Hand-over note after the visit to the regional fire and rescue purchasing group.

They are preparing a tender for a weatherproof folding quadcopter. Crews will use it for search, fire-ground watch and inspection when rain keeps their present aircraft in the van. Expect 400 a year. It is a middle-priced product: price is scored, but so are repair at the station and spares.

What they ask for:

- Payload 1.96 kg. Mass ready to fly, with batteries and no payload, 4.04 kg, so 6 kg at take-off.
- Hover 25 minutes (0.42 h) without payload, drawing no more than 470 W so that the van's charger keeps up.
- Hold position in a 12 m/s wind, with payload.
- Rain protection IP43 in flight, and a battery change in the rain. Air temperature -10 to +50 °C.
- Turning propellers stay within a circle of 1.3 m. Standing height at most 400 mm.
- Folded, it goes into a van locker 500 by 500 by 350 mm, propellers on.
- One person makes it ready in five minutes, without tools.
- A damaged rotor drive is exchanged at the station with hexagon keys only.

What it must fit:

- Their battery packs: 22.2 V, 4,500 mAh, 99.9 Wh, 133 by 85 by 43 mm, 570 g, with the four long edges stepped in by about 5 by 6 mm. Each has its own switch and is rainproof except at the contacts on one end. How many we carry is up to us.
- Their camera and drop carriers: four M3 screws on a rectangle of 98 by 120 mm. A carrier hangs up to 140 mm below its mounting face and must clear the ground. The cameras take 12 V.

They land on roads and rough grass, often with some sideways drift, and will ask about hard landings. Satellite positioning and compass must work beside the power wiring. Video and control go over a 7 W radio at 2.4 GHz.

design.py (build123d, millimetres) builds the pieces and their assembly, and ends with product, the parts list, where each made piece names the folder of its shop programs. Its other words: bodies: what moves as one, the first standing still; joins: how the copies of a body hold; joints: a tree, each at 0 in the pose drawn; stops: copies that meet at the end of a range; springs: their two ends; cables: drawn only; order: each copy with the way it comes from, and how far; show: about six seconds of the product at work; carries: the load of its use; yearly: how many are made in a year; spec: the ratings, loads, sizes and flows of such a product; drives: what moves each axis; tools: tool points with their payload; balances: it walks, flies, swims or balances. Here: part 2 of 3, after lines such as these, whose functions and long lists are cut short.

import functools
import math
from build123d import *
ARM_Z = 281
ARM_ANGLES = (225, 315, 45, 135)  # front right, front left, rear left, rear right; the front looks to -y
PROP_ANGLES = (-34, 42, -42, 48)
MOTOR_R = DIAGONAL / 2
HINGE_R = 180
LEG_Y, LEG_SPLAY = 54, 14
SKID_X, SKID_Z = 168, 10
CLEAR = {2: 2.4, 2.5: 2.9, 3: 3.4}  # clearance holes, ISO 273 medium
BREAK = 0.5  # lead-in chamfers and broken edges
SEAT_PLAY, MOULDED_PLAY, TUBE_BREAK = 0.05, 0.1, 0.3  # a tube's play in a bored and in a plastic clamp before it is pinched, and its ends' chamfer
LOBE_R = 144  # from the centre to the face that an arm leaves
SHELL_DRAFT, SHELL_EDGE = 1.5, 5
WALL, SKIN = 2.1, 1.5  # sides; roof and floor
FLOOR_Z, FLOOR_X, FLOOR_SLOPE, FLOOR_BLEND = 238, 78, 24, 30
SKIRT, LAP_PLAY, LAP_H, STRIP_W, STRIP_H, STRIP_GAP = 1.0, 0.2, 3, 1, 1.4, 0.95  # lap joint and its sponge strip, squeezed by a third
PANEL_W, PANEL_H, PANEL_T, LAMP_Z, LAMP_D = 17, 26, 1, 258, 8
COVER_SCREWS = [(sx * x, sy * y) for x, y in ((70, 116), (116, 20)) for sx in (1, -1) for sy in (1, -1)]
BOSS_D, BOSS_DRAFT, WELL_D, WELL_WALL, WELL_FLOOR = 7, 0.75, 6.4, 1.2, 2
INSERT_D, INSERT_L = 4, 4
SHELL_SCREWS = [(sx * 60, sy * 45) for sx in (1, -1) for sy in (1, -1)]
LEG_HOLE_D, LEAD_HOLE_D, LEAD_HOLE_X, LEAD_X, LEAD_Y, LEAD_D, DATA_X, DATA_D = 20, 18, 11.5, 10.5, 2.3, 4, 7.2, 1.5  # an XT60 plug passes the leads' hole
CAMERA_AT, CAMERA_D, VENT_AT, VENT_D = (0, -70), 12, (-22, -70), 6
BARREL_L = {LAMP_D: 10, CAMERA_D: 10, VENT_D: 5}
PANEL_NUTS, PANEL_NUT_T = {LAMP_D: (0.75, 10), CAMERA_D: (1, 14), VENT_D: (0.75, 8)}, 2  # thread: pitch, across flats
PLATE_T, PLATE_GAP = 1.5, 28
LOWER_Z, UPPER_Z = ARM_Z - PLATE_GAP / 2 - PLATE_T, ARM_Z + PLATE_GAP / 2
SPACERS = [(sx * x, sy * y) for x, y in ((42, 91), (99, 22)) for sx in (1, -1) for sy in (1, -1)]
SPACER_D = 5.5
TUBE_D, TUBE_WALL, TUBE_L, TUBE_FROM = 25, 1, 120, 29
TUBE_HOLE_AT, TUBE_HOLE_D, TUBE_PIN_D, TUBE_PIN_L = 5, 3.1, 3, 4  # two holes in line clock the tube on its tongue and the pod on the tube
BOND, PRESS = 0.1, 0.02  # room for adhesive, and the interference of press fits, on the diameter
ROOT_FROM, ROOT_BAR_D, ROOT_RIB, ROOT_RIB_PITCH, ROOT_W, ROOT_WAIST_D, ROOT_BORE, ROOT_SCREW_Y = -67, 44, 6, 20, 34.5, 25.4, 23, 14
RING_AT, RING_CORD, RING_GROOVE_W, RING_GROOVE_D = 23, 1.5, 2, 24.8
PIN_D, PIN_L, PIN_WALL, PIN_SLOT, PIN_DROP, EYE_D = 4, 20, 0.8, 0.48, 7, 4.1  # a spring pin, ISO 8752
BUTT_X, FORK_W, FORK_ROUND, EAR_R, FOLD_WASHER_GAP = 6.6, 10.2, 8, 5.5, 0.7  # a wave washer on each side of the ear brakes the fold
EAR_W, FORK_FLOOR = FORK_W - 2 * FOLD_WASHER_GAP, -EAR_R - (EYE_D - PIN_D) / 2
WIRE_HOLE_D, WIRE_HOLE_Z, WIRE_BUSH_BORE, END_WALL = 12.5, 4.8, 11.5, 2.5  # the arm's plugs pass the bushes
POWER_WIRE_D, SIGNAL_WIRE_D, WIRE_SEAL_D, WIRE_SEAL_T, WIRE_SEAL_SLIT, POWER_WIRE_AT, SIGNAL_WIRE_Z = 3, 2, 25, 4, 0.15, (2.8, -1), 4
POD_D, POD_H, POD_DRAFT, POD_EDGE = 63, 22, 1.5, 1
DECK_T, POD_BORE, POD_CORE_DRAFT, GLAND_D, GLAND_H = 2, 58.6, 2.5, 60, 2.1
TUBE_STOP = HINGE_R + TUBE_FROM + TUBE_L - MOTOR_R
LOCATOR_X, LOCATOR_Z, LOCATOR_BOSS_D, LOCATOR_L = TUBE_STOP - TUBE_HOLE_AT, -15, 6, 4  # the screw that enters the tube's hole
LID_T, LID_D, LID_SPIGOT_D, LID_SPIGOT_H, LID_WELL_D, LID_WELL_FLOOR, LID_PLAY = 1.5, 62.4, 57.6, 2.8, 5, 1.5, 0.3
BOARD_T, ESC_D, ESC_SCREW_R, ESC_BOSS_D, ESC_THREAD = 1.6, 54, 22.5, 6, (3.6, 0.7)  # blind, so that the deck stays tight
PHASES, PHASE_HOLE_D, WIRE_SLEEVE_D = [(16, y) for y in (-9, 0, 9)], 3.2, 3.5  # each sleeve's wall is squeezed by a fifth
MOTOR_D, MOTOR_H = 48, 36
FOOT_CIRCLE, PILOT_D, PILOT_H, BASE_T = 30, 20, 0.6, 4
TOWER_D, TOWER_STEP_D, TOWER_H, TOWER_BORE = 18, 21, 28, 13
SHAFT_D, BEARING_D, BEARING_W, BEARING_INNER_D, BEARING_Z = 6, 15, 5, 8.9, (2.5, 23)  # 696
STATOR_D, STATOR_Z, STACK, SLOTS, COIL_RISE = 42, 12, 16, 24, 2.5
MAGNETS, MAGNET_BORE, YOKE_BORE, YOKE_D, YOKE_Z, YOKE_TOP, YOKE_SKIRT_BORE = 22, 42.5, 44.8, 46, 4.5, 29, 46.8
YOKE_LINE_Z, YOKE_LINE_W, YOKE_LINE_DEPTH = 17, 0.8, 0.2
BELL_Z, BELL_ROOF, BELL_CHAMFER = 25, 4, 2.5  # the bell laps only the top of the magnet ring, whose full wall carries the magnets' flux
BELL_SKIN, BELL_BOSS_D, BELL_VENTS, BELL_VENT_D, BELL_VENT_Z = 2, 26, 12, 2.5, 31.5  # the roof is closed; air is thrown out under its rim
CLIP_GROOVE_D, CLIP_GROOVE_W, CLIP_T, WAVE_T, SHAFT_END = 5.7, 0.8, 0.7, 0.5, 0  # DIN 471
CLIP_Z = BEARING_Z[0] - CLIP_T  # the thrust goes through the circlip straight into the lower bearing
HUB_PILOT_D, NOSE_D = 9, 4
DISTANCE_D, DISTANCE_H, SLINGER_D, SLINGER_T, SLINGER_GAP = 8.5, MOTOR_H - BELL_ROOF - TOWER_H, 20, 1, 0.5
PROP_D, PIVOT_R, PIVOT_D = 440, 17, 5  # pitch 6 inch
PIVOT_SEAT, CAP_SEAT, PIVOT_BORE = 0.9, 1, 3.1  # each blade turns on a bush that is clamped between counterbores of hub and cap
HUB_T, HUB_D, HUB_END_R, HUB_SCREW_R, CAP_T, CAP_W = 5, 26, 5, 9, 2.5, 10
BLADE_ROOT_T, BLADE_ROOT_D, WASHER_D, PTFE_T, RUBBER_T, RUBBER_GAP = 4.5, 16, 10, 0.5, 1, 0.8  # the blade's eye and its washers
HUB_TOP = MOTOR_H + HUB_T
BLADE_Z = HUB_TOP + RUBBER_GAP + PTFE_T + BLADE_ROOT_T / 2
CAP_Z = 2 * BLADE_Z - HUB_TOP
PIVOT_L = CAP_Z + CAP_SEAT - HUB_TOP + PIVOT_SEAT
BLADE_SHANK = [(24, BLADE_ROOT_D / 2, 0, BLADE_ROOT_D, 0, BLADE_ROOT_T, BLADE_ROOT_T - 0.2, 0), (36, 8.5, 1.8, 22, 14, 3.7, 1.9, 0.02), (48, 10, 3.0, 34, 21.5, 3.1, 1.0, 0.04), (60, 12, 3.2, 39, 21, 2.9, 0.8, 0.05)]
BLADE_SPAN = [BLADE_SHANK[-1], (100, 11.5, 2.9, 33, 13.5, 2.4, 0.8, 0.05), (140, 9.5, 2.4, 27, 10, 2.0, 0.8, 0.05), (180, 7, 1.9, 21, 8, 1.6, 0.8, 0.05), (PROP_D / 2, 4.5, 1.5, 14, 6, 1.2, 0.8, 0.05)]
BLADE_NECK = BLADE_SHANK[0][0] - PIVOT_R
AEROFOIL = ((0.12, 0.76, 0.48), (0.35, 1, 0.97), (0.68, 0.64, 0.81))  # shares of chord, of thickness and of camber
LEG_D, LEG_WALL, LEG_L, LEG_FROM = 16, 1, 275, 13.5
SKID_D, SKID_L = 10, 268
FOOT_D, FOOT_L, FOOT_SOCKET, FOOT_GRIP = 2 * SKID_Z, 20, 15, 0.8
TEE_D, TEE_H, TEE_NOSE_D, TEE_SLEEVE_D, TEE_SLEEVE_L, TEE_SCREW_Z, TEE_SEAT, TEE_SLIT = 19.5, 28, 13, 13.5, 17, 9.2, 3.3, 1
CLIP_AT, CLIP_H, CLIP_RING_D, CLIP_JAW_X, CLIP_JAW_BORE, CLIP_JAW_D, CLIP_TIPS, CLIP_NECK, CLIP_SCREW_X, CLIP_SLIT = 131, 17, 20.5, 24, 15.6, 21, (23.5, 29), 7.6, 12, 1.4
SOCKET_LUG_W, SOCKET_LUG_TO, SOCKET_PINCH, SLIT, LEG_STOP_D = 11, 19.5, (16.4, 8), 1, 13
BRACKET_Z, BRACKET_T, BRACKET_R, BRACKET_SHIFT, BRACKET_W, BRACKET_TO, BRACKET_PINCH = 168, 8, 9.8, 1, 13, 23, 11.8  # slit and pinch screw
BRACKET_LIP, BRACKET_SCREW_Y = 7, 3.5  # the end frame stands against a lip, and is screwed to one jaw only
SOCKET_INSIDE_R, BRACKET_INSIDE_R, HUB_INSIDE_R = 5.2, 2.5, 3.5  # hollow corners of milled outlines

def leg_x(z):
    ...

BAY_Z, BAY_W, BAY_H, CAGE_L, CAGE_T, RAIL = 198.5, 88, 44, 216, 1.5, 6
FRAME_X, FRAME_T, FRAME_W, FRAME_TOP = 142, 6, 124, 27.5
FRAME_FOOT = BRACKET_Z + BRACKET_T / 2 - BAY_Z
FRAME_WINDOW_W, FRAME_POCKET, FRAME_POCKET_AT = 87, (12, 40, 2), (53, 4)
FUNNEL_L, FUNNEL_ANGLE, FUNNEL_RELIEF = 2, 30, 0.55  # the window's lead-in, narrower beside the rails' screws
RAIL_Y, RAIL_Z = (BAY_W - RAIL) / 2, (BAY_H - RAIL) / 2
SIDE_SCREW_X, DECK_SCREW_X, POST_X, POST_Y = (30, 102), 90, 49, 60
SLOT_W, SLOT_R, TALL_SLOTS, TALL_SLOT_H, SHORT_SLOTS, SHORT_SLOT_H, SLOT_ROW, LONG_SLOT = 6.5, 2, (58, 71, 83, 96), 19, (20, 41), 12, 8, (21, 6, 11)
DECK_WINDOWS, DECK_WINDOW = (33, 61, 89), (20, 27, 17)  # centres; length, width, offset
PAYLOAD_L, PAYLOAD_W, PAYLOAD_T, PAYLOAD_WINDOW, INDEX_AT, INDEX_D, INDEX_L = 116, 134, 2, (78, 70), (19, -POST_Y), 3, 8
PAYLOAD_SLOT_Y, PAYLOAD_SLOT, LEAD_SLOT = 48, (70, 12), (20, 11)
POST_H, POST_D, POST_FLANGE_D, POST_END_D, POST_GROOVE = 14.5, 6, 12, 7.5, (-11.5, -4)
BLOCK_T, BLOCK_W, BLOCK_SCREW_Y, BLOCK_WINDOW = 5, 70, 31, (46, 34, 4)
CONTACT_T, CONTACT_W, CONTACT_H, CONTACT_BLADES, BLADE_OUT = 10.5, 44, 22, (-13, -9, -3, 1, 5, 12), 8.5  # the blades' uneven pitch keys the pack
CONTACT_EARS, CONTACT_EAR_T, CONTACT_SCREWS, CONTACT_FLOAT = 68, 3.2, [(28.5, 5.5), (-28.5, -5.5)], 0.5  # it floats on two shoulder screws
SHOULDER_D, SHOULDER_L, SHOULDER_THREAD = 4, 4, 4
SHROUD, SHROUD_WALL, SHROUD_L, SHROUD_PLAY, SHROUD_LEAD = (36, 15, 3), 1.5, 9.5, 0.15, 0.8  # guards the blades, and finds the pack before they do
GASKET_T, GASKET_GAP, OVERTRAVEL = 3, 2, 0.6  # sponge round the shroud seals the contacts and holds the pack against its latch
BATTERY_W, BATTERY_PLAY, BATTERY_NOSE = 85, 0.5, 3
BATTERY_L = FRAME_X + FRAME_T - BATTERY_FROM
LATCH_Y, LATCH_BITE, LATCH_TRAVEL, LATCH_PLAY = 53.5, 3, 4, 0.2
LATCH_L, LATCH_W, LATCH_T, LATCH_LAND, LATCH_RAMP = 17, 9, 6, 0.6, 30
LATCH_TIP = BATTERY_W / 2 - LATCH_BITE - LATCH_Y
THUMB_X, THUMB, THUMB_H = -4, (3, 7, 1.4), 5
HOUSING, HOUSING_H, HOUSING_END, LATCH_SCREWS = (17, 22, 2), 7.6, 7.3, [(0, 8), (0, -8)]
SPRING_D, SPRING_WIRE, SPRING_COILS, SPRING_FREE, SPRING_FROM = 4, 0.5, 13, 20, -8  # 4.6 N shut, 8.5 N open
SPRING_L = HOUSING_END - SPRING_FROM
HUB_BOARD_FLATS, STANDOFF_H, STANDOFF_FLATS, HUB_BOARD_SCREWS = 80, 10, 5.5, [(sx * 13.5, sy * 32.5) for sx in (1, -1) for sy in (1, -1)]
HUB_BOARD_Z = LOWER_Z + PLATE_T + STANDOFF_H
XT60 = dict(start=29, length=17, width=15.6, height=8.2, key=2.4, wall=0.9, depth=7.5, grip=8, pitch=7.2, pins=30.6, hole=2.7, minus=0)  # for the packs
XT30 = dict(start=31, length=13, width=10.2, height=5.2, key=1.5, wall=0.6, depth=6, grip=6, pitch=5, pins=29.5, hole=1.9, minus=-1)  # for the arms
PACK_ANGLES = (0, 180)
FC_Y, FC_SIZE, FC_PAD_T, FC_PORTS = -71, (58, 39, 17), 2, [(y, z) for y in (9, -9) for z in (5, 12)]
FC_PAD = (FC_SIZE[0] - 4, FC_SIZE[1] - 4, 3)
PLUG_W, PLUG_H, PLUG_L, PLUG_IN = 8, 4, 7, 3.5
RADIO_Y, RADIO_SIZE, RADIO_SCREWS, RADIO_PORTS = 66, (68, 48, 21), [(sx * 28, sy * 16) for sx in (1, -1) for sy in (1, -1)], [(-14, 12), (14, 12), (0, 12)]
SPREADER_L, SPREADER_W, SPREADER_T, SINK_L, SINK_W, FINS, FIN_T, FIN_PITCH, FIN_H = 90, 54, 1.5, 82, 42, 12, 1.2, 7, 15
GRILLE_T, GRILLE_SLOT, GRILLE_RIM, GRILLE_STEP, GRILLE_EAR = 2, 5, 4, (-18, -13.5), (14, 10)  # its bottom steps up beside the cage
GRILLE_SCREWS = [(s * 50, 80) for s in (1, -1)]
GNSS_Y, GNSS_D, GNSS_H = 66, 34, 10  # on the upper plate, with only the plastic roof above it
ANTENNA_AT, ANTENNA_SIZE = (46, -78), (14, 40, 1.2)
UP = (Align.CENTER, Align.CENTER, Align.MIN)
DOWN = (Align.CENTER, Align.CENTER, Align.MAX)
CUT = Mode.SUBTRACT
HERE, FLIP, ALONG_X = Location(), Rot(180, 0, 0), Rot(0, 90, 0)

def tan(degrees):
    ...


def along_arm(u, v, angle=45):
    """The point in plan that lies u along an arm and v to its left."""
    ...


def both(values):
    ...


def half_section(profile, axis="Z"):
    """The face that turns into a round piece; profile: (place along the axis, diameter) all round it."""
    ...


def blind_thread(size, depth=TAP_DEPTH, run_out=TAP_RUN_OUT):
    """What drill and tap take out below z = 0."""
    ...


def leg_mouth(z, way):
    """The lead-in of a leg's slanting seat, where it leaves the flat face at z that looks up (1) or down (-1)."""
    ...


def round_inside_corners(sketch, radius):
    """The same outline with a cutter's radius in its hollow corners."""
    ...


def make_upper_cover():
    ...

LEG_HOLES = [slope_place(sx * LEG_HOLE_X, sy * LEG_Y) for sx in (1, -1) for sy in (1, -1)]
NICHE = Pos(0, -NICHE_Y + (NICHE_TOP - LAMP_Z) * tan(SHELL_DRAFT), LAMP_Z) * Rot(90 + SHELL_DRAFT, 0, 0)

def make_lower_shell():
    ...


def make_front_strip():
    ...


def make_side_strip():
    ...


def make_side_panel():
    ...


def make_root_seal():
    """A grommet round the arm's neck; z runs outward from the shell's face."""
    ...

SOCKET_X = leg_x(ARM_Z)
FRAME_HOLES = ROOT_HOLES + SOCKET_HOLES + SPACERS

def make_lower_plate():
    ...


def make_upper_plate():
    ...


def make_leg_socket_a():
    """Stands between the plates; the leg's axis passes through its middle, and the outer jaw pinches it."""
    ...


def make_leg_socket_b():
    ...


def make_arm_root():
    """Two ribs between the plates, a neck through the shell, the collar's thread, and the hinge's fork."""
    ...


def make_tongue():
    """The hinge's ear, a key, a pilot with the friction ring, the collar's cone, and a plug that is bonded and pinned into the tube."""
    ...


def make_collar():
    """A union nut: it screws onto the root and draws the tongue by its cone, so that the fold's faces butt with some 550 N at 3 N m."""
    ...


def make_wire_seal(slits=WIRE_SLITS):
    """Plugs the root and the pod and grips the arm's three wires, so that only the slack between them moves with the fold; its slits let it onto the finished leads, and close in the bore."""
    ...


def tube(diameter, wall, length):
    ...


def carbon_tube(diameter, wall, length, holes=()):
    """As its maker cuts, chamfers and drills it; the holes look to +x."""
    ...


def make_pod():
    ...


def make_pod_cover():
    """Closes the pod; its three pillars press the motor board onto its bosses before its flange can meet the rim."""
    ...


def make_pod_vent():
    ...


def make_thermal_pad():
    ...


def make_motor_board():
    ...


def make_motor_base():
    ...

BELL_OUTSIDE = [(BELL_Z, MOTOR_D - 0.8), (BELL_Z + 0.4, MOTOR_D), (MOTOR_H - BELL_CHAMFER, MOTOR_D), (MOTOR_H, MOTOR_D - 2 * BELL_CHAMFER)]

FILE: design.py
JOURNAL_D, TIGHT_D, TIGHT_FROM = SHAFT_D - 0.007, SHAFT_D + 0.005, BEARING_Z[1] - 1  # g5 slides through the lower bearing; the upper one is pressed on k5, by its inner ring
BELL_BORE, BELL_RIM_BORE = SHAFT_D - 0.03, YOKE_BORE - 1
BELL_INSIDE = [(MOTOR_H, BELL_BORE), (MOTOR_H - BELL_ROOF, BELL_BORE), (MOTOR_H - BELL_ROOF, BELL_RIM_BORE), (YOKE_TOP, BELL_RIM_BORE), (YOKE_TOP, YOKE_D + BOND / 2), (BELL_Z, YOKE_D + BOND / 2)]
HUB_SCREWS = [(0, HUB_SCREW_R), (0, -HUB_SCREW_R)]


def make_motor_bell():
    section = half_section(BELL_OUTSIDE + BELL_INSIDE)
    with BuildPart() as bell:
        revolve(section, Axis.Z)
        with BuildSketch(Plane.XY.offset(MOTOR_H - BELL_ROOF)):
            Circle(BELL_RIM_BORE / 2)
            Circle(BELL_BOSS_D / 2, mode=CUT)
        extrude(amount=BELL_ROOF - BELL_SKIN, mode=CUT)
        with PolarLocations(MOTOR_D / 2, BELL_VENTS), Locations(Pos(0, 0, BELL_VENT_Z) * ALONG_X):
            Cylinder(BELL_VENT_D / 2, MOTOR_D - BELL_RIM_BORE + 1, mode=CUT)
        with Locations(*[(x, y, MOTOR_H) for x, y in HUB_SCREWS]):
            Hole(3 / 2, BELL_ROOF)
    return bell.part


SHAFT_OUTSIDE = [(SHAFT_END, SHAFT_D - 0.6), (SHAFT_END + 0.3, JOURNAL_D), (CLIP_Z, JOURNAL_D), (CLIP_Z, CLIP_GROOVE_D), (CLIP_Z + CLIP_GROOVE_W, CLIP_GROOVE_D), (CLIP_Z + CLIP_GROOVE_W, JOURNAL_D),
                 (TIGHT_FROM, JOURNAL_D), (TIGHT_FROM, TIGHT_D), (MOTOR_H, TIGHT_D),
                 (MOTOR_H, HUB_PILOT_D - 0.05), (HUB_TOP - 0.8, HUB_PILOT_D - 0.05), (HUB_TOP - BREAK, HUB_PILOT_D - 0.65), (HUB_TOP - BREAK, NOSE_D - 0.1), (CAP_Z + CAP_T - 0.3, NOSE_D - 0.1), (CAP_Z + CAP_T, NOSE_D - 0.7)]


def make_motor_shaft():
    section = half_section([(SHAFT_END, 0), *SHAFT_OUTSIDE, (CAP_Z + CAP_T, 0)])
    with BuildPart() as shaft:
        revolve(section, Axis.Z)
    return shaft.part


DISTANCE_OUTSIDE = [(DISTANCE_H, DISTANCE_D), (SLINGER_GAP + SLINGER_T, DISTANCE_D), (SLINGER_GAP + SLINGER_T, SLINGER_D), (SLINGER_GAP, SLINGER_D), (SLINGER_GAP, DISTANCE_D), (0, DISTANCE_D)]


def make_distance_ring():
    """Between bell and upper bearing; its flange roofs the tower and throws water off the bearing."""
    section = half_section([*DISTANCE_OUTSIDE, (0, SHAFT_D + 0.1), (DISTANCE_H, SHAFT_D + 0.1)])
    with BuildPart() as ring:
        revolve(section, Axis.Z)
    return ring.part


def end_turns():
    """The coils where they stand out of one face of the stack."""
    with BuildPart() as coils:
        with BuildSketch():
            with PolarLocations(16.5, SLOTS, 180 / SLOTS):
                Rectangle(6.4, 3.2)
        extrude(amount=COIL_RISE, taper=12)
    return coils.part


def make_stator():
    coils = end_turns()
    with BuildPart() as stator:
        with BuildSketch():
            Circle(STATOR_D / 2)
            Circle(TOWER_D / 2, mode=CUT)
            with PolarLocations(STATOR_D / 2, SLOTS):
                Rectangle(2, 1.2, mode=CUT)
        extrude(amount=STACK)
        with Locations(FLIP, Pos(0, 0, STACK)):
            add(coils)
    return stator.part


def make_magnet_ring():
    line = [(YOKE_LINE_Z - YOKE_LINE_W / 2, MOTOR_D), (YOKE_LINE_Z, MOTOR_D - 2 * YOKE_LINE_DEPTH), (YOKE_LINE_Z + YOKE_LINE_W / 2, MOTOR_D)]
    section = half_section([(YOKE_Z, YOKE_SKIRT_BORE), (YOKE_Z, MOTOR_D - 0.6), (YOKE_Z + 0.3, MOTOR_D), *line, (BELL_Z - 0.6, MOTOR_D), (BELL_Z - 0.2, MOTOR_D - 0.8), (BELL_Z - 0.2, YOKE_D),
                            (YOKE_TOP, YOKE_D), (YOKE_TOP, YOKE_BORE), (STATOR_Z, YOKE_BORE), (STATOR_Z, YOKE_SKIRT_BORE)])
    with BuildPart() as ring:
        revolve(section, Axis.Z)
        with BuildSketch(Plane.XY.offset(STATOR_Z)):
            with PolarLocations(MAGNET_BORE / 2, MAGNETS):
                Rectangle((YOKE_BORE - MAGNET_BORE) / 2 + 0.1, 5, align=(Align.MIN, Align.CENTER))
        extrude(amount=STACK)
    return ring.part


def make_circlip():
    with BuildPart() as clip:
        with BuildSketch():
            with Locations((-0.25, 0)):
                Circle(CLIP_GROOVE_D / 2 + 1.1)
            with Locations((4.1, 1.5), (4.1, -1.5)):
                Circle(1.25)
                Circle(0.58, mode=CUT)
            Circle(CLIP_GROOVE_D / 2, mode=CUT)
            Rectangle(SHAFT_D, 0.7, align=(Align.MIN, Align.CENTER), mode=CUT)
        extrude(amount=CLIP_T)
    return clip.part


# ================================================================ propeller
PIVOTS = [(PIVOT_R, 0), (-PIVOT_R, 0)]


def make_hub():
    with BuildSketch() as outline:
        Circle(HUB_D / 2)
        SlotCenterToCenter(2 * PIVOT_R, 2 * HUB_END_R)
    rounded = round_inside_corners(outline.sketch, HUB_INSIDE_R)
    with BuildPart() as hub:
        extrude(rounded, HUB_T)
        for points, diameter in (([(0, 0)], HUB_PILOT_D), (HUB_SCREWS, CLEAR[3]), (PIVOTS, 3)):
            with Locations(*points):
                Hole(diameter / 2)
        with Locations(*[(x, y, HUB_T) for x, y in PIVOTS]):
            Hole(PIVOT_D / 2, PIVOT_SEAT)
    return hub.part


def make_hub_cap():
    """Ties the two pivots, whose blades pull against each other."""
    with BuildPart() as cap:
        with BuildSketch():
            SlotCenterToCenter(2 * PIVOT_R, CAP_W)
            with Locations(*PIVOTS):
                Circle(PIVOT_BORE / 2, mode=CUT)
            Circle((NOSE_D + 0.1) / 2, mode=CUT)
        extrude(amount=CAP_T)
        with Locations(*PIVOTS):
            Cylinder(PIVOT_D / 2, CAP_SEAT, align=UP, mode=CUT)
    return cap.part


def blade_section(radius, ahead, up, chord, twist, thick, edge, camber):
    y, z = -chord * math.cos(math.radians(twist)), -chord * math.sin(math.radians(twist))
    upper, lower = [[(ahead + s * y + c * camber * z, up + s * z - c * camber * y + way * (edge + (thick - edge) * t) / 2) for s, t, c in ((0, 0, 0), *AEROFOIL, (1, 0, 0))] for way in (1, -1)]
    with BuildSketch(Plane.YZ.offset(radius - PIVOT_R)) as sketch:
        with BuildLine():
            Spline(*upper)
            Line(upper[-1], lower[-1])
            Spline(*lower[::-1])
            Line(lower[0], upper[0])
        make_face()
    return sketch.sketch


@functools.cache
def make_blade_ccw():
    """Origin on its pivot; x runs to the tip, and the leading edge looks to +y."""
    shank, span = [[blade_section(*row) for row in rows] for rows in (BLADE_SHANK, BLADE_SPAN)]
    with BuildPart() as blade:
        with BuildSketch():
            Circle(BLADE_ROOT_D / 2)
            Rectangle(BLADE_NECK, BLADE_ROOT_D, align=(Align.MIN, Align.CENTER))
            Circle((PIVOT_D + 0.2) / 2, mode=CUT)
        extrude(amount=BLADE_ROOT_T / 2, both=True)
        loft(shank)
        loft(span)
    return blade.part


def make_blade_cw():
    other = make_blade_ccw()
    with BuildPart() as blade:
        add(other)
        mirror(about=Plane.XZ, mode=Mode.REPLACE)
    return blade.part


# ================================================================ landing gear
def tee_outside():
    body = half_section([(0, 0), (0, TEE_NOSE_D), (LEG_FROM - 1, TEE_D), (TEE_H, TEE_D), (TEE_H, 0)])
    with BuildPart() as tee:
        revolve(body, Axis.Z)
        Cylinder(TEE_SLEEVE_D / 2, TEE_SLEEVE_L, rotation=(90, 0, 0))
    return tee.part


def tee_leg_core(top=TEE_H):
    """The leg's socket, and the slit that lets one screw pinch both tubes."""
    bore = LEG_D + MOULDED_PLAY
    with BuildPart() as core:
        with Locations((0, 0, LEG_FROM)):
            Cylinder(bore / 2, TEE_H - LEG_FROM, align=UP)
        with Locations((0, 0, TEE_H - BREAK)):
            Cone(bore / 2, bore / 2 + BREAK, BREAK, align=UP)
            with Locations((0, 0, BREAK)):
                Cylinder(bore / 2 + BREAK, top - TEE_H + 1, align=UP)
        Box(TEE_SLIT, TEE_D + 2, top, align=UP)
    return core.part


def make_tee():
    """Origin on the skid's axis, which is y; the leg rises along z."""
    outside, core = tee_outside(), tee_leg_core()
    with BuildPart() as tee:
        add(outside)
        add(core, mode=CUT)
        Cylinder((SKID_D + MOULDED_PLAY) / 2, TEE_D + 2, rotation=(90, 0, 0), mode=CUT)
        with Locations(Pos(0, 0, TEE_SCREW_Z) * Rot(0, 90, 0)):
            Cylinder(CLEAR[2.5] / 2, TEE_D, mode=CUT)
        with BuildSketch(Plane.YZ.offset(TEE_SEAT)):
            with Locations((0, TEE_SCREW_Z)):
                Circle(2.55)
        extrude(amount=TEE_D / 2, taper=-1, mode=CUT)
        with BuildSketch(Plane.YZ.offset(-TEE_SEAT).reverse()):
            with Locations((0, -TEE_SCREW_Z)):
                RegularPolygon(2.55, 6, major_radius=False)
        extrude(amount=TEE_D / 2, taper=-1, mode=CUT)
    return tee.part


def make_foot():
    """z runs inward from the end of the skid."""
    end = FOOT_SOCKET - FOOT_L
    section = half_section([(end + 1, 0), (end + 1, 9), (end, 10), (end, FOOT_D), (FOOT_SOCKET - 6, FOOT_D), (FOOT_SOCKET, FOOT_D - 6), (FOOT_SOCKET, SKID_D + 0.6), (FOOT_SOCKET - 1, SKID_D - FOOT_GRIP), (0, SKID_D - FOOT_GRIP), (0, 0)])
    with BuildPart() as foot:
        revolve(section, Axis.Z)
        fillet(foot.edges().filter_by(GeomType.CIRCLE).filter_by(lambda e: abs(e.radius - FOOT_D / 2) < 0.01), 4)
    return foot.part


def make_leg_clip():
    """A ring on the leg with two open jaws that look to +x; one screw through the neck pinches the ring."""
    with BuildSketch() as outline:
        Circle(CLIP_RING_D / 2)
        with Locations((CLIP_JAW_X, 0)):
            Circle(CLIP_JAW_D / 2)
        Rectangle(CLIP_JAW_X, CLIP_NECK, align=(Align.MIN, Align.CENTER))
    with BuildPart() as clip:
        extrude(outline.sketch, CLIP_H)
        with BuildSketch():
            Circle((LEG_D + MOULDED_PLAY) / 2)
            with Locations((CLIP_JAW_X, 0)):
                Circle(CLIP_JAW_BORE / 2)
            Rectangle(CLIP_JAW_X, CLIP_SLIT, align=(Align.MIN, Align.CENTER))
        extrude(amount=CLIP_H, mode=CUT)
        with BuildSketch(Plane.XZ):
            Polygon((CLIP_TIPS[0], 0), (2 * CLIP_JAW_X, 0), (2 * CLIP_JAW_X, CLIP_H), (CLIP_TIPS[1], CLIP_H), align=None)
        extrude(amount=CLIP_JAW_D, both=True, mode=CUT)
        with Locations(Pos(CLIP_SCREW_X, 0, CLIP_H / 2) * Rot(90, 0, 0)):
            Cylinder(CLEAR[2.5] / 2, CLIP_JAW_D, mode=CUT)
        with BuildSketch(Plane.XZ.offset(CLIP_NECK / 2)):
            with Locations((CLIP_SCREW_X, CLIP_H / 2)):
                Circle(2.6)
        extrude(amount=CLIP_JAW_D, mode=CUT)
        with BuildSketch(Plane.XZ.offset(-CLIP_NECK / 2)):
            with Locations((CLIP_SCREW_X, CLIP_H / 2)):
                RegularPolygon(2.6, 6, major_radius=False, rotation=30)
        extrude(amount=-CLIP_JAW_D, mode=CUT)
    return clip.part


BRACKET_X = leg_x(BRACKET_Z)
BRACKET_STEP = FRAME_X + FRAME_T - BRACKET_X
BRACKET_SCREW = Pos(BRACKET_TO, BRACKET_SCREW_Y, (BRACKET_T + BRACKET_LIP) / 2) * ALONG_X


def bracket_outline():
    with BuildSketch() as outline:
        SlotCenterToCenter(2 * BRACKET_SHIFT, 2 * BRACKET_R)
        RectangleRounded(BRACKET_TO, BRACKET_W, 2, align=(Align.MIN, Align.CENTER))
    return round_inside_corners(outline.sketch, BRACKET_INSIDE_R)


def make_cage_bracket():
    """Clamps on a leg, whose axis passes through its middle, and carries an end frame on its slit arm."""
    outline, mouths = bracket_outline(), [leg_mouth(way * BRACKET_T / 2, way) for way in (1, -1)]
    with BuildPart() as bracket:
        extrude(outline.moved(Pos(0, 0, -BRACKET_T / 2)), BRACKET_T + BRACKET_LIP, dir=(0, 0, 1))
        with Locations((BRACKET_STEP, 0, BRACKET_T / 2)):
            Box(2 * BRACKET_TO, 2 * BRACKET_TO, BRACKET_LIP, align=(Align.MAX, Align.CENTER, Align.MIN), mode=CUT)
        Cylinder((LEG_D + SEAT_PLAY) / 2, 3 * BRACKET_T, rotation=(0, -LEG_SPLAY, 0), mode=CUT)
        add(mouths, mode=CUT)
        Box(BRACKET_TO, SLIT, BRACKET_T + 2 * BRACKET_LIP, align=(Align.MIN, Align.CENTER, Align.CENTER), mode=CUT)
        with Locations(Pos(BRACKET_PINCH, 0, 0) * Rot(90, 0, 0)):
            Cylinder(CLEAR[2.5] / 2, BRACKET_W, align=UP, mode=CUT)
            Cylinder(2.5 / 2, BRACKET_W, align=DOWN, mode=CUT)
        with Locations(BRACKET_SCREW):
            Hole(CLEAR[3] / 2, BRACKET_TO - BRACKET_STEP)
    return bracket.part


# ================================================================ cage
SIDE_SCREWS = [(x, z) for x in both(SIDE_SCREW_X) for z in both([RAIL_Z])]
DECK_SCREWS = [(x, y) for x in both([DECK_SCREW_X]) for y in both([RAIL_Y])] + [(0, y) for y in both([BLOCK_SCREW_Y])]
PAYLOAD_SCREWS = [(x, y) for x in both([POST_X]) for y in both([RAIL_Y])]
POSTS = [(x, y) for x in both([POST_X]) for y in both([POST_Y])]
RAILS = [(y, z) for y in both([RAIL_Y]) for z in both([RAIL_Z])]
FRAME_FEET = [(y + BRACKET_SCREW_Y, FRAME_FOOT + BRACKET_LIP / 2) for y in both([LEG_Y])]
FRAME_LATCH_HOLES = [(LATCH_Y + x, y) for x, y in LATCH_SCREWS]


def make_cage_side():
    with BuildPart() as side:
        with BuildSketch():
            RectangleRounded(CAGE_L, BAY_H + 2 * CAGE_T, SLOT_R)
            with Locations(*[(x, 0) for x in both(TALL_SLOTS)]):
                RectangleRounded(SLOT_W, TALL_SLOT_H, SLOT_R, mode=CUT)
            with Locations(*[(x, z) for x in both(SHORT_SLOTS) for z in both([SLOT_ROW])]):
                RectangleRounded(SLOT_W, SHORT_SLOT_H, SLOT_R, mode=CUT)
            with GridLocations(0, LONG_SLOT[2], 1, 3):
                RectangleRounded(*LONG_SLOT[:2], SLOT_R, mode=CUT)
            with Locations(*SIDE_SCREWS):
                Circle(CLEAR[2.5] / 2, mode=CUT)
        extrude(amount=CAGE_T)
    return side.part


def make_cage_deck():
    with BuildPart() as deck:
        with BuildSketch():
            RectangleRounded(CAGE_L, BAY_W, SLOT_R)
            with Locations(*[(x, y) for x in both(DECK_WINDOWS) for y in both(DECK_WINDOW[2:])]):
                RectangleRounded(*DECK_WINDOW[:2], 4, mode=CUT)
            with Locations((LEAD_X, 0), (-LEAD_X, 0)):
                SlotOverall(*LEAD_SLOT, rotation=90, mode=CUT)
            with Locations(*DECK_SCREWS, *PAYLOAD_SCREWS):
                Circle(CLEAR[2.5] / 2, mode=CUT)
        extrude(amount=CAGE_T)
    return deck.part


def make_rail():
    hole = blind_thread(2.5)
    with BuildPart() as rail:
        Box(2 * FRAME_X, RAIL, RAIL)
        with Locations(*[(x, 0) for x in both([DECK_SCREW_X, POST_X])]):
            Cylinder(2.5 / 2, RAIL, mode=CUT)
        with Locations(*[(x, 0) for x in both(SIDE_SCREW_X)]):
            Cylinder(2.5 / 2, RAIL, rotation=(90, 0, 0), mode=CUT)
        with Locations(*[Pos(s * FRAME_X, 0, 0) * Rot(0, s * 90, 0) for s in (1, -1)]):
            add(hole, mode=CUT)
    return rail.part


def bay_window(relief=0.0):
    """The two crossing rectangles of the window, each set in by so much where it passes the rails."""
    shapes = []
    for size in ((BAY_W - 2 * RAIL - 2 * relief, BAY_H), (FRAME_WINDOW_W, BAY_H - 2 * RAIL - 2 * relief)):
        with BuildSketch() as shape:
            RectangleRounded(*size, 2)
        shapes.append(shape.sketch)
    return shapes


def make_end_frame():
    """Lies in its xy plane, x across the bay and y up; z runs outward from the ends of the rails."""
    window, funnel = bay_window(), bay_window(FUNNEL_RELIEF)
    with BuildPart() as frame:
        with BuildSketch():
            with Locations((0, (FRAME_TOP + FRAME_FOOT) / 2)):
                RectangleRounded(FRAME_W, FRAME_TOP - FRAME_FOOT, 1.5)
            add(window, mode=CUT)
            for points, diameter in ((RAILS, CLEAR[2.5]), (FRAME_LATCH_HOLES, 2.5), (FRAME_FEET, 3)):
                with Locations(*points):
                    Circle(diameter / 2, mode=CUT)
        extrude(amount=FRAME_T)
        for shape in funnel:
            extrude(shape.moved(Pos(0, 0, FRAME_T - FUNNEL_L)), FUNNEL_L, taper=-FUNNEL_ANGLE, mode=CUT)
        with BuildSketch():
            with Locations(*[(x, FRAME_POCKET_AT[1]) for x in both(FRAME_POCKET_AT[:1])]):
                RectangleRounded(*FRAME_POCKET[:2], 2.5)
        extrude(amount=FRAME_POCKET[2], mode=CUT)
    return frame.part


def make_latch():
    """A sprung bolt: the pack pushes it aside by its ramp, and it shoots behind the pack's end."""
    with BuildPart() as latch:
        with BuildSketch() as outline:
            with Locations((LATCH_TIP + LATCH_L / 2, 0)):
                Rectangle(LATCH_L, LATCH_W)
            fillet(outline.vertices().group_by(Axis.X)[-1], 2)
        extrude(amount=LATCH_T)
        with BuildSketch(Plane.XZ):
            Polygon((LATCH_TIP, LATCH_LAND), (LATCH_TIP + (LATCH_T - LATCH_LAND) * tan(LATCH_RAMP), LATCH_T), (LATCH_TIP, LATCH_T), align=None)
        extrude(amount=LATCH_W, both=True, mode=CUT)
        with BuildSketch(Plane.XY.offset(LATCH_T)):
            with Locations((THUMB_X, 0)):
                RectangleRounded(*THUMB)
        extrude(amount=THUMB_H)
        with Locations(Pos(SPRING_FROM, 0, LATCH_T / 2) * ALONG_X):
            Cylinder((SPRING_D + LATCH_PLAY) / 2, LATCH_L, align=UP, mode=CUT)
    return latch.part


def latch_channel():
    with BuildSketch() as channel:
        with Locations((HOUSING_END, 0)):
            RectangleRounded(HOUSING[0] + 4, LATCH_W + LATCH_PLAY, 2, align=(Align.MAX, Align.CENTER))
    return channel.sketch


def make_latch_housing():
    """Guides the bolt on the end frame; the ends of its window stop the thumb tab."""
    channel = latch_channel()
    with BuildPart() as housing:
        with BuildSketch():
            RectangleRounded(*HOUSING)
            with Locations((THUMB_X + LATCH_TRAVEL / 2, 0)):
                RectangleRounded(THUMB[0] + LATCH_TRAVEL, THUMB[1] + 3 * LATCH_PLAY, 1.5, mode=CUT)
            with Locations(*LATCH_SCREWS):
                Circle(CLEAR[2.5] / 2, mode=CUT)
        extrude(amount=HOUSING_H)
        extrude(channel, LATCH_T + LATCH_PLAY, mode=CUT)
    return housing.part


def make_latch_spring():
    return tube(SPRING_D, SPRING_WIRE, SPRING_L)


CONTACT_HOLES = [(s * y, z) for y, z in CONTACT_SCREWS for s in (1, -1)]


def make_contact_block():
    """Lies in its xy plane, x across the bay and y up."""
    hole = blind_thread(2.5)
    with BuildPart() as block:
        with BuildSketch():
            RectangleRounded(BLOCK_W, BAY_H, 1.5)
            RectangleRounded(*BLOCK_WINDOW, mode=CUT)
            with Locations(*CONTACT_HOLES):
                Circle(3 / 2, mode=CUT)
        extrude(amount=BLOCK_T / 2, both=True)
        with Locations(*[Pos(x, s * BAY_H / 2, 0) * Rot(-s * 90, 0, 0) for x in both([BLOCK_SCREW_Y]) for s in (1, -1)]):
            add(hole, mode=CUT)
    return block.part


def make_contact_gasket():
    with BuildPart() as gasket:
        with BuildSketch():
            RectangleRounded(CONTACT_W, CONTACT_H, 2)
            RectangleRounded(*SHROUD, mode=CUT)
        extrude(amount=GASKET_T)
    return gasket.part


def make_payload_plate():
    with BuildPart() as plate:
        with BuildSketch():
            RectangleRounded(PAYLOAD_L, PAYLOAD_W, 7)
            RectangleRounded(*PAYLOAD_WINDOW, 6, mode=CUT)
            with GridLocations(0, 2 * PAYLOAD_SLOT_Y, 1, 2):
                SlotOverall(*PAYLOAD_SLOT, mode=CUT)
            for points, diameter in ((PAYLOAD_SCREWS, CLEAR[2.5]), (POSTS, CLEAR[3]), ([INDEX_AT], INDEX_D + BOND)):
                with Locations(*points):
                    Circle(diameter / 2, mode=CUT)
        extrude(amount=PAYLOAD_T)
    return plate.part


POST_OUTSIDE = [(-POST_H, POST_END_D - 1), (-POST_H + BREAK, POST_END_D), (POST_GROOVE[0], POST_END_D), (POST_GROOVE[0], POST_D), (POST_GROOVE[1], POST_D),
                (POST_GROOVE[1], POST_END_D), (-1, POST_FLANGE_D), (0, POST_FLANGE_D)]


def make_payload_post():
    section = half_section([(-POST_H, 3), *POST_OUTSIDE, (0, 3)])
    with BuildPart() as post:
        revolve(section, Axis.Z)
    return post.part


def shroud_outline(x, more):
    with BuildSketch(Plane.YZ.offset(x)) as outline:
        RectangleRounded(SHROUD[0] + 2 * more, SHROUD[1] + 2 * more, SHROUD[2] + more)
    return outline.sketch

def make_battery():
    """A smart pack with a tapered nose; x runs outward from its contacts, whose sprung jaws are not drawn"""
    depth = SHROUD_L - GASKET_GAP + OVERTRAVEL
    groove, mouth, island = shroud_outline(0, SHROUD_PLAY), shroud_outline(0, SHROUD_PLAY + BREAK), shroud_outline(0, -SHROUD_WALL - BREAK)
    with BuildPart() as pack:
        for width, height, drop in ((BAY_W - 2 * RAIL - 2 * BATTERY_PLAY, BAY_H - 2 * BATTERY_PLAY, 0), (BATTERY_W, BAY_H - 2 * RAIL - 2 * BATTERY_PLAY, BATTERY_PLAY)):
            with BuildSketch(Plane.YZ.offset(BATTERY_NOSE)) as outline:
                with Locations((0, -drop)):
                    RectangleRounded(width, height, 2.5)
            extrude(amount=BATTERY_L - BATTERY_NOSE)
            extrude(outline.sketch, -BATTERY_NOSE, taper=FUNNEL_ANGLE)
        extrude(groove, depth, mode=CUT)
        extrude(mouth, 2 * BREAK, taper=FUNNEL_ANGLE, mode=CUT)
        extrude(island, depth)
        with BuildSketch(Plane.YZ):
            with Locations(*[(y, 0) for y in CONTACT_BLADES]):
                Rectangle(1.6, 8.6)
        extrude(amount=depth, mode=CUT)
        with BuildSketch(Plane.YZ.offset(BATTERY_L)):
            with Locations((0, -11)):
                RectangleRounded(40, 11, 4)
        extrude(amount=-9, mode=CUT)
        with BuildSketch(Plane.YZ.offset(BATTERY_L)):
            with Locations((-14, 9)):
                Circle(6)
                Circle(5, mode=CUT)
            with Locations((8, 9)), GridLocations(6, 0, 4, 1):
                Rectangle(4, 2)
        extrude(amount=-0.6, mode=CUT)
    return pack.part


def make_battery_contact():
    """Six blades in a shroud, on a body that is potted round its leads."""
    outside, inside = shroud_outline(CONTACT_T, 0), shroud_outline(CONTACT_T, -SHROUD_WALL)
    with BuildPart() as contact:
        with BuildSketch(Plane.YZ):
            RectangleRounded(CONTACT_EARS, CONTACT_H, 2)
            with Locations(*CONTACT_SCREWS):
                Circle(SHOULDER_D / 2 + CONTACT_FLOAT, mode=CUT)
        extrude(amount=CONTACT_EAR_T)
        with BuildSketch(Plane.YZ):
            RectangleRounded(CONTACT_W, CONTACT_H, 2)
        extrude(amount=CONTACT_T)
        extrude(outside, SHROUD_L)
        chamfer(contact.edges().group_by(Axis.X)[-1], SHROUD_LEAD)
        extrude(inside, SHROUD_L, mode=CUT)
        with BuildSketch(Plane.YZ.offset(CONTACT_T)):
            with Locations(*[(y, 0) for y in CONTACT_BLADES]):
                Rectangle(1, 8)
        extrude(amount=BLADE_OUT)
    return contact.part


# ================================================================ avionics
def make_power_board():
    with BuildPart() as board:
        with BuildSketch():
            RegularPolygon(HUB_BOARD_FLATS / 2, 8, major_radius=False, rotation=22.5)
            with Locations(*HUB_BOARD_SCREWS):
                Circle(3.2 / 2, mode=CUT)
            for xt, angles in ((XT60, PACK_ANGLES), (XT30, ARM_ANGLES)):
                with Locations(*[along_arm(xt["pins"], v, angle) for angle in angles for v in both([xt["pitch"] / 2])]):
                    Circle(xt["hole"] / 2, mode=CUT)
        extrude(amount=BOARD_T)
    return board.part


def xt_key(xt, inset):
    """The outline of an XT60 or XT30 in the plane across its pins, keyed on its minus side."""
    with BuildSketch(Plane.YZ) as sketch:
        Rectangle(xt["width"] - 2 * inset, xt["height"] - 2 * inset)
        chamfer(sketch.vertices().group_by(Axis.X)[xt["minus"]], xt["key"] - inset / 2)
    return sketch.sketch


def make_power_socket(xt):
    outside, inside = xt_key(xt, 0), xt_key(xt, xt["wall"])
    with BuildPart() as socket:
        extrude(outside, xt["length"])
        extrude(inside.moved(Pos(xt["length"], 0, 0)), -xt["depth"], mode=CUT)
    return socket.part


def make_power_plug(xt):
    outside, inside = xt_key(xt, 0), xt_key(xt, xt["wall"] - PRESS)
    with BuildPart() as plug:
        extrude(outside, xt["grip"])
        extrude(inside, -xt["depth"])
    return plug.part


def signal_key(grip):
    with BuildSketch(Plane.YZ) as sketch:
        Rectangle(PLUG_W + 2 * grip, PLUG_H + 2 * grip)
        chamfer(sketch.vertices().group_by(Axis.Y)[-1], 1)
    return sketch.sketch


def make_signal_plug(grip=PRESS):
    key = signal_key(grip)
    with BuildPart() as plug:
        extrude(key.moved(Pos(-PLUG_IN, 0, 0)), PLUG_L)
    return plug.part


FC_SOCKETS = [Pos(s * FC_SIZE[0] / 2, y, z) * Rot(0, 0, 90 - 90 * s) for s in (1, -1) for y, z in FC_PORTS]
RADIO_SOCKETS = [Pos(x, -RADIO_SIZE[1] / 2, z) * Rot(0, 0, -90) for x, z in RADIO_PORTS]


def module(size, sockets, taps=()):
    plug = make_signal_plug(grip=0)
    with BuildPart() as case:
        with BuildSketch():
            RectangleRounded(*size[:2], 3)
        extrude(amount=size[2])
        chamfer(case.edges().group_by(Axis.Z)[-1], 1)
        add([plug.moved(place) for place in sockets], mode=CUT)
        for point in taps:
            with Locations(point):
                Cylinder(2.5 / 2, 5, align=UP, mode=CUT)
    return case.part


def make_damping_pad():
    with BuildPart() as pad:
        with BuildSketch():
            RectangleRounded(*FC_PAD)
        extrude(amount=FC_PAD_T)
    return pad.part


def make_heat_spreader():
    """Its flange lies on the floor at z = 0; its fins pass through the floor into the air."""
    with BuildPart() as spreader:
        with BuildSketch():
            Rectangle(SPREADER_L, SPREADER_W)
        extrude(amount=SPREADER_T)
        with BuildSketch():
            Rectangle(SINK_L, SINK_W)
        extrude(amount=-SKIN)
        with BuildSketch(Plane.XY.offset(-SKIN)):
            with GridLocations(FIN_PITCH, 0, FINS, 1):
                Rectangle(FIN_T, SINK_W)
        extrude(amount=-FIN_H)
        with Locations(*RADIO_SCREWS):
            Hole(CLEAR[2.5] / 2)
    return spreader.part


def make_fin_grille():
    """Keeps hands off the hot fins; its top lies under the floor at z = 0, and its bars stand in line with the fins."""
    length, width, depth = SINK_L + 2, SINK_W + 2, FIN_H + 2
    with BuildPart() as grille:
        Box(length + 2 * GRILLE_T, width + 2 * GRILLE_T, depth + GRILLE_T, align=DOWN)
        Box(length, width, depth, align=DOWN, mode=CUT)
        with Locations((0, *GRILLE_STEP)):
            Box(2 * length, width, depth, align=(Align.CENTER, Align.MAX, Align.MAX), mode=CUT)
        with Locations((0, 0, -GRILLE_RIM)), GridLocations(FIN_PITCH, 0, FINS - 1, 1):
            Box(GRILLE_SLOT, 2 * width, depth + GRILLE_T, align=DOWN, mode=CUT)
        with Locations((0, GRILLE_STEP[0], -depth)):  # ties the bars' ends together
            Box(length + 2 * GRILLE_T, 3, GRILLE_T, align=(Align.CENTER, Align.MIN, Align.MAX))
        with Locations(*[(x, y - RADIO_Y, 0) for x, y in GRILLE_SCREWS]):
            Box(*GRILLE_EAR, GRILLE_T, align=DOWN)
            Cylinder(CLEAR[3] / 2, 3 * GRILLE_T, mode=CUT)
    return grille.part


def make_receiver():
    with BuildPart() as puck:
        Cylinder(GNSS_D / 2, GNSS_H, align=UP)
        fillet(puck.edges().group_by(Axis.Z)[-1], 5)
    return puck.part


def make_antenna():
    with BuildPart() as patch:
        Box(*ANTENNA_SIZE, align=UP)
    return patch.part


def panel_fitting(size, head, height, mouth=0.0):
    """Its head stands on z = 0 and its barrel passes down through the panel."""
    with BuildPart() as fitting:
        Cylinder(head / 2, height, align=UP)
        fillet(fitting.edges().group_by(Axis.Z)[-1], height / 2.5)
        Cylinder(size / 2, BARREL_L[size], align=DOWN)
        if mouth:
            with Locations((0, 0, height)):
                Hole(mouth / 2, 7)
    return fitting.part


def grommet(hole, outside, bores, lean=0.0):
    """For a panel from z = 0 down to -1.5; bores: (x, y, diameter), drawn askew where a tube leans in them"""
    with BuildPart() as ring:
        with Locations((0, 0, 1), (0, 0, -SKIN - 1)):
            Cylinder(outside / 2, 2)
        fillet(ring.edges().filter_by(GeomType.CIRCLE), 0.8)
        Cylinder(hole / 2, SKIN, align=DOWN)
        for x, y, bore in bores:
            with Locations((x, y)):
                Cylinder(bore / 2, 20, rotation=(0, lean, 0), mode=CUT)
    return ring.part


# ================================================================ standard parts
def screw(thread, length, head, height, key, dome=False, shoulder=0.0):
    """Origin under the head, or at the end of the shoulder."""
    with BuildPart() as part:
        with Locations((0, 0, shoulder)):
            Cylinder(head / 2, height, align=UP)
        fillet(part.edges().group_by(Axis.Z)[-1], 0.8 * height if dome else 0.3)
        if shoulder:
            Cylinder((SHOULDER_D - 0.02) / 2, shoulder, align=UP)  # h8
        Cylinder(thread / 2, length, align=DOWN)
        chamfer(part.edges().group_by(Axis.Z)[0], 0.3)
        with BuildSketch(Plane.XY.offset(shoulder + height)):
            RegularPolygon(key / 2, 6, major_radius=False)
        extrude(amount=-0.6 * height, mode=CUT)
    return part.part


def button_screw(thread, length):
    return screw(thread, length, *{2.5: (4.7, 1.4, 1.5), 3: (5.7, 1.65, 2)}[thread], dome=True)


def cap_screw(thread, length):
    return screw(thread, length, *{2.5: (4.5, 2.5, 2), 3: (5.5, 3, 2.5)}[thread])


def hexagon(flats, height, bore):
    with BuildPart() as part:
        with BuildSketch():
            RegularPolygon(flats / 2, 6, major_radius=False)
            Circle(bore / 2, mode=CUT)
        extrude(amount=height)
    return part.part


def make_standoff():
    with BuildPart() as standoff:
        Cylinder(0.59 * STANDOFF_FLATS, STANDOFF_H, align=UP)
        chamfer(standoff.edges().filter_by(GeomType.CIRCLE), 0.08 * STANDOFF_FLATS)
        with BuildSketch():
            RegularPolygon(STANDOFF_FLATS / 2, 6, major_radius=False, rotation=30)
        extrude(amount=STANDOFF_H, mode=Mode.INTERSECT)
        Hole(3 / 2)
    return standoff.part


def panel_nut(size):
    pitch, flats = PANEL_NUTS[size]
    lead_in, rise = 0.2 * pitch, 0.052 * flats
    section = half_section([(0, size + 2 * lead_in), (0, 1.16 * flats), (PANEL_NUT_T - rise, 1.16 * flats), (PANEL_NUT_T, 0.98 * flats), (PANEL_NUT_T, size + 2 * lead_in), (PANEL_NUT_T - lead_in, size), (lead_in, size)])
    with BuildPart() as nut:
        revolve(section, Axis.Z)
        with BuildSketch():
            RegularPolygon(flats / 2, 6, major_radius=False)
        extrude(amount=PANEL_NUT_T, mode=Mode.INTERSECT)
    return nut.part


def make_insert():
    with BuildPart() as insert:
        Cylinder(INSERT_D / 2, INSERT_L, align=DOWN)
        Hole(3 / 2)
    return insert.part


def o_ring(bore, cord):
    with BuildPart() as ring:
        Torus((bore + cord) / 2, cord / 2)
    return ring.part


def dowel(diameter, length):
    with BuildPart() as pin:
        Cylinder(diameter / 2, length, align=UP)
        chamfer(pin.edges().filter_by(GeomType.CIRCLE), diameter / 10)
    return pin.part


def make_hinge_pin():
    """As it sits in its hole; the slot looks along the arm, which is the line of its load."""
    with BuildPart() as pin:
        Cylinder(PIN_D / 2, PIN_L, align=UP)
        chamfer(pin.edges().filter_by(GeomType.CIRCLE), PIN_WALL / 2)
        Hole(PIN_D / 2 - PIN_WALL)
        Box(PIN_D, PIN_SLOT, PIN_L, align=(Align.MIN, Align.CENTER, Align.MIN), mode=CUT)
    return pin.part


def ring(bore, outside, height):
    return tube(outside, (outside - bore) / 2, height)


# ================================================================ places
TURNS = [HERE, Rot(0, 0, 180)]
HINGES = [Pos(0, 0, ARM_Z) * Rot(0, 0, a) * Pos(HINGE_R, 0, 0) for a in ARM_ANGLES]
PODS = [h * Pos(MOTOR_R - HINGE_R, 0, 0) for h in HINGES]
MOTORS = [p * Pos(0, 0, POD_H / 2) for p in PODS]
ROTORS = [m * Rot(0, 0, p - a) for m, p, a in zip(MOTORS, PROP_ANGLES, ARM_ANGLES)]
BLADES = [r * t * Pos(PIVOT_R, 0, BLADE_Z) for r in ROTORS for t in TURNS]
LEGS = [t * Pos(SKID_X, y, SKID_Z) * Rot(0, -LEG_SPLAY, 0) for t in TURNS for y in (LEG_Y, -LEG_Y)]
SKIDS = [t * Pos(SKID_X, 0, SKID_Z) for t in TURNS]
CLIPS = [leg * Pos(0, 0, CLIP_AT) for leg in LEGS[2:]]
SOCKETS = [t * Pos(SOCKET_X, y, ARM_Z) for t in TURNS for y in (LEG_Y, -LEG_Y)]
BRACKETS = [t * Pos(BRACKET_X, y, BRACKET_Z) for t in TURNS for y in (LEG_Y, -LEG_Y)]
BAYS = [Pos(0, 0, BAY_Z) * t for t in TURNS]
ACROSS = Plane.YZ.location
WIRE_SEALS = [h * Pos(ROOT_FROM + 1, 0, 0) * ACROSS for h in HINGES] + [p * Pos(TUBE_STOP, 0, 0) * ACROSS * TURNS[1] for p in PODS]
WIRE_BUSHES = [h * Pos(x, 0, WIRE_HOLE_Z) * ALONG_X for x in (FORK_FLOOR - END_WALL, BUTT_X) for h in HINGES]
NICHE_INSIDE = NICHE * Pos(0, 0, -WALL - SKIN * tan(SHELL_DRAFT)) * FLIP
END_FRAMES = [b * Pos(FRAME_X, 0, 0) * ACROSS for b in BAYS]
LATCHES = [f * Pos(LATCH_Y, 0, FRAME_T) for f in END_FRAMES]
CONTACTS = [b * Pos(BLOCK_T / 2, 0, 0) for b in BAYS]
CAGE_SIDES = [b * Pos(0, -BAY_W / 2, 0) * Rot(90, 0, 0) for b in BAYS]
DECKS = [Pos(0, 0, BAY_Z) * t * Pos(0, 0, BAY_H / 2) for t in (FLIP, TURNS[0])]
PAYLOAD_Z = BAY_Z - BAY_H / 2 - CAGE_T - PAYLOAD_T
BOARD_TOP = HUB_BOARD_Z + BOARD_T
PACK_SOCKETS, ARM_SOCKETS = [[Rot(0, 0, a) * Pos(xt["start"], 0, BOARD_TOP + xt["height"] / 2) for a in angles] for xt, angles in ((XT60, PACK_ANGLES), (XT30, ARM_ANGLES))]
FC_PLACE = Pos(0, FC_Y, LOWER_Z + PLATE_T + FC_PAD_T)
SPREADER_PLACE = Pos(0, RADIO_Y, FLOOR_Z + SKIN)
RADIO_PLACE = SPREADER_PLACE * Pos(0, 0, SPREADER_T)
SIGNAL_PLUGS = [FC_PLACE * s for s in FC_SOCKETS] + [RADIO_PLACE * s for s in RADIO_SOCKETS]

if __name__ == "__main__":
    root, tongue, collar, pod, pod_cover, base, bell, shaft = make_arm_root(), make_tongue(), make_collar(), make_pod(), make_pod_cover(), make_motor_base(), make_motor_bell(), make_motor_shaft()
    seal, pad, motor_board, stator, magnets, circlip, hub, cap = make_root_seal(), make_thermal_pad(), make_motor_board(), make_stator(), make_magnet_ring(), make_circlip(), make_hub(), make_hub_cap()
    blade_ccw, blade_cw, socket_a, socket_b, tee, foot, clip, bracket = make_blade_ccw(), make_blade_cw(), make_leg_socket_a(), make_leg_socket_b(), make_tee(), make_foot(), make_leg_clip(), make_cage_bracket()
    side, deck, rail, end_frame, latch, post, battery, contact = make_cage_side(), make_cage_deck(), make_rail(), make_end_frame(), make_latch(), make_payload_post(), make_battery(), make_battery_contact()
    front_strip, side_strip, signal_plug, antenna = make_front_strip(), make_side_strip(), make_signal_plug(), make_antenna()
    power_socket, power_plug, arm_socket, arm_plug = make_power_socket(XT60), make_power_plug(XT60), make_power_socket(XT30), make_power_plug(XT30)
    housing, spring, gasket, pod_vent = make_latch_housing(), make_latch_spring(), make_contact_gasket(), make_pod_vent()
    arm_tube, leg, skid = carbon_tube(TUBE_D, TUBE_WALL, TUBE_L, (TUBE_HOLE_AT, TUBE_L - TUBE_HOLE_AT)), carbon_tube(LEG_D, LEG_WALL, LEG_L), carbon_tube(SKID_D, LEG_WALL, SKID_L)
    outer_ring, inner_ring = ring(BEARING_INNER_D + 0.2, BEARING_D, BEARING_W), ring(SHAFT_D, BEARING_INNER_D, BEARING_W)
    distance_ring, wave_washer = make_distance_ring(), ring(TOWER_BORE - 0.5, BEARING_D - 0.2, WAVE_T)
    ptfe_washer, rubber_washer, pivot_bush = ring(PIVOT_D + 0.2, WASHER_D, PTFE_T), ring(PIVOT_D + 0.2, WASHER_D, RUBBER_T), ring(PIVOT_BORE, PIVOT_D - 0.02, PIVOT_L)
    fold_washer, contact_washer, tube_pin = ring(4.3, 9, WAVE_T), ring(SHOULDER_D + 0.2, 9, RUBBER_T), dowel(TUBE_PIN_D, TUBE_PIN_L)
    spacer, insert, standoff, nut = ring(3, SPACER_D, PLATE_GAP), make_insert(), make_standoff(), hexagon(5, 2, 2.5)
    collar_ring, pod_ring, hinge_pin = o_ring(RING_GROOVE_D - 0.3, RING_CORD), o_ring(LID_SPIGOT_D - 0.3, RING_CORD), make_hinge_pin()
    leg_grommet = grommet(LEG_HOLE_D, 23, [(0, 0, LEG_D - 1)], FLOOR_SLOPE - LEG_SPLAY)
    lead_grommet = grommet(LEAD_HOLE_D + 0.4, 22, [(LEAD_X - LEAD_HOLE_X, y, LEAD_D) for y in both([LEAD_Y])] + [(DATA_X - LEAD_HOLE_X, 0, DATA_D)])
    wire_seal, wire_bush, wire_sleeve = make_wire_seal(), ring(WIRE_BUSH_BORE, WIRE_HOLE_D - BOND, END_WALL), ring(SIGNAL_WIRE_D, WIRE_SLEEVE_D, DECK_T + BASE_T)
    m3x6, m3x8, m25x6, m25x8, m25x10, m25x12 = button_screw(3, 6), button_screw(3, 8), button_screw(2.5, 6), button_screw(2.5, 8), button_screw(2.5, 10), button_screw(2.5, 12)
    hub_screw, pinch_screw, bracket_screw, shell_screw = cap_screw(3, 8), cap_screw(3, 10), cap_screw(2.5, 12), screw(2.9, 9.5, 5.5, 2.4, 2, dome=True)
    blade_screw, locating_screw, contact_screw = button_screw(3, 14), button_screw(3, LOCATOR_L), screw(3, SHOULDER_THREAD, 7, 2.5, 2, shoulder=SHOULDER_L)
    assembly = Compound(children=[
        Pos(0, 0, LOWER_Z) * make_lower_plate(),  # Lower plate-1
        Pos(0, 0, UPPER_Z) * make_upper_plate(),  # Upper plate-1
        *[h * root for h in HINGES],  # Arm root
        *[h * Pos(LOBE_R - HINGE_R, 0, 0) * ALONG_X * seal for h in HINGES],  # Root seal
        *[s * socket_a for s in SOCKETS[0::2]],  # Leg socket A
        *[s * socket_b for s in SOCKETS[1::2]],  # Leg socket B
        *[Pos(x, y, LOWER_Z + PLATE_T) * spacer for x, y in SPACERS],  # Spacer
        *[Pos(x, y, LOWER_Z) * FLIP * m3x8 for x, y in FRAME_HOLES],  # Frame screw
        *[Pos(x, y, UPPER_Z + PLATE_T) * m3x8 for x, y in FRAME_HOLES],  # Frame screw
        *[s * Pos(SOCKET_LUG_W / 2, way * SOCKET_PINCH[0], SOCKET_PINCH[1]) * ALONG_X * pinch_screw for s, way in zip(SOCKETS, (-1, 1, -1, 1))],  # Socket screw
        HERE * make_lower_shell(),  # Lower shell-1
        HERE * make_upper_cover(),  # Upper cover-1
        *[Pos(0, 0, ARM_Z + LAP_H) * t * front_strip for t in TURNS],  # Front sealing strip
        *[Pos(0, 0, ARM_Z + LAP_H) * t * side_strip for t in TURNS],  # Side sealing strip
        *[Pos(x, y, ARM_Z) * FLIP * insert for x, y in COVER_SCREWS],  # Cover insert
        *[Pos(x, y, ARM_Z - WELL_FLOOR) * FLIP * m3x6 for x, y in COVER_SCREWS],  # Cover screw
        *[Pos(x, y, LOWER_Z + PLATE_T) * shell_screw for x, y in SHELL_SCREWS],  # Shell screw
        NICHE * make_side_panel(),  # Side panel-1
        NICHE * Pos(0, 0, PANEL_T) * panel_fitting(LAMP_D, 9.5, 2),  # Status lamp-1
        Pos(*CAMERA_AT, FLOOR_Z) * FLIP * panel_fitting(CAMERA_D, 16, 3, 8.2),  # Camera socket-1
        Pos(*VENT_AT, FLOOR_Z) * FLIP * panel_fitting(VENT_D, 10, 3),  # Vent-1
        NICHE_INSIDE * panel_nut(LAMP_D),  # Lamp nut-1
        Pos(*CAMERA_AT, FLOOR_Z + SKIN) * panel_nut(CAMERA_D),  # Socket nut-1
        Pos(*VENT_AT, FLOOR_Z + SKIN) * panel_nut(VENT_D),  # Vent nut-1
        *[h * leg_grommet for h in LEG_HOLES],  # Leg grommet
        *[t * Pos(LEAD_HOLE_X, 0, FLOOR_Z) * FLIP * lead_grommet for t in TURNS],  # Lead grommet
        SPREADER_PLACE * make_heat_spreader(),  # Heat spreader-1
        RADIO_PLACE * module(RADIO_SIZE, RADIO_SOCKETS, RADIO_SCREWS),  # Radio unit-1
        *[SPREADER_PLACE * Pos(x, y, -SKIN) * FLIP * m25x6 for x, y in RADIO_SCREWS],  # Radio screw
        Pos(0, RADIO_Y, FLOOR_Z) * make_fin_grille(),  # Fin grille-1
        *[Pos(x, y, FLOOR_Z - GRILLE_T) * FLIP * shell_screw for x, y in GRILLE_SCREWS],  # Grille screw
        *[Pos(s * ANTENNA_AT[0], ANTENNA_AT[1], FLOOR_Z + SKIN) * antenna for s in (1, -1)],  # Antenna
        *[Pos(x, y, LOWER_Z + PLATE_T) * standoff for x, y in HUB_BOARD_SCREWS],  # Standoff
        *[Pos(x, y, LOWER_Z) * FLIP * m3x6 for x, y in HUB_BOARD_SCREWS],  # Board screw
        *[Pos(x, y, HUB_BOARD_Z + BOARD_T) * m3x6 for x, y in HUB_BOARD_SCREWS],  # Board screw
        Pos(0, 0, HUB_BOARD_Z) * make_power_board(),  # Power board-1
        *[p * power_socket for p in PACK_SOCKETS],  # Power socket
        *[p * Pos(XT60["length"], 0, 0) * power_plug for p in PACK_SOCKETS],  # Power plug
        *[p * arm_socket for p in ARM_SOCKETS],  # Arm socket
        *[p * Pos(XT30["length"], 0, 0) * arm_plug for p in ARM_SOCKETS],  # Arm plug
        FC_PLACE * Pos(0, 0, -FC_PAD_T) * make_damping_pad(),  # Damping pad-1
        FC_PLACE * module(FC_SIZE, FC_SOCKETS),  # Flight controller-1
        *[p * signal_plug for p in SIGNAL_PLUGS],  # Signal plug
        Pos(0, GNSS_Y, UPPER_Z + PLATE_T) * make_receiver(),  # Satellite receiver-1
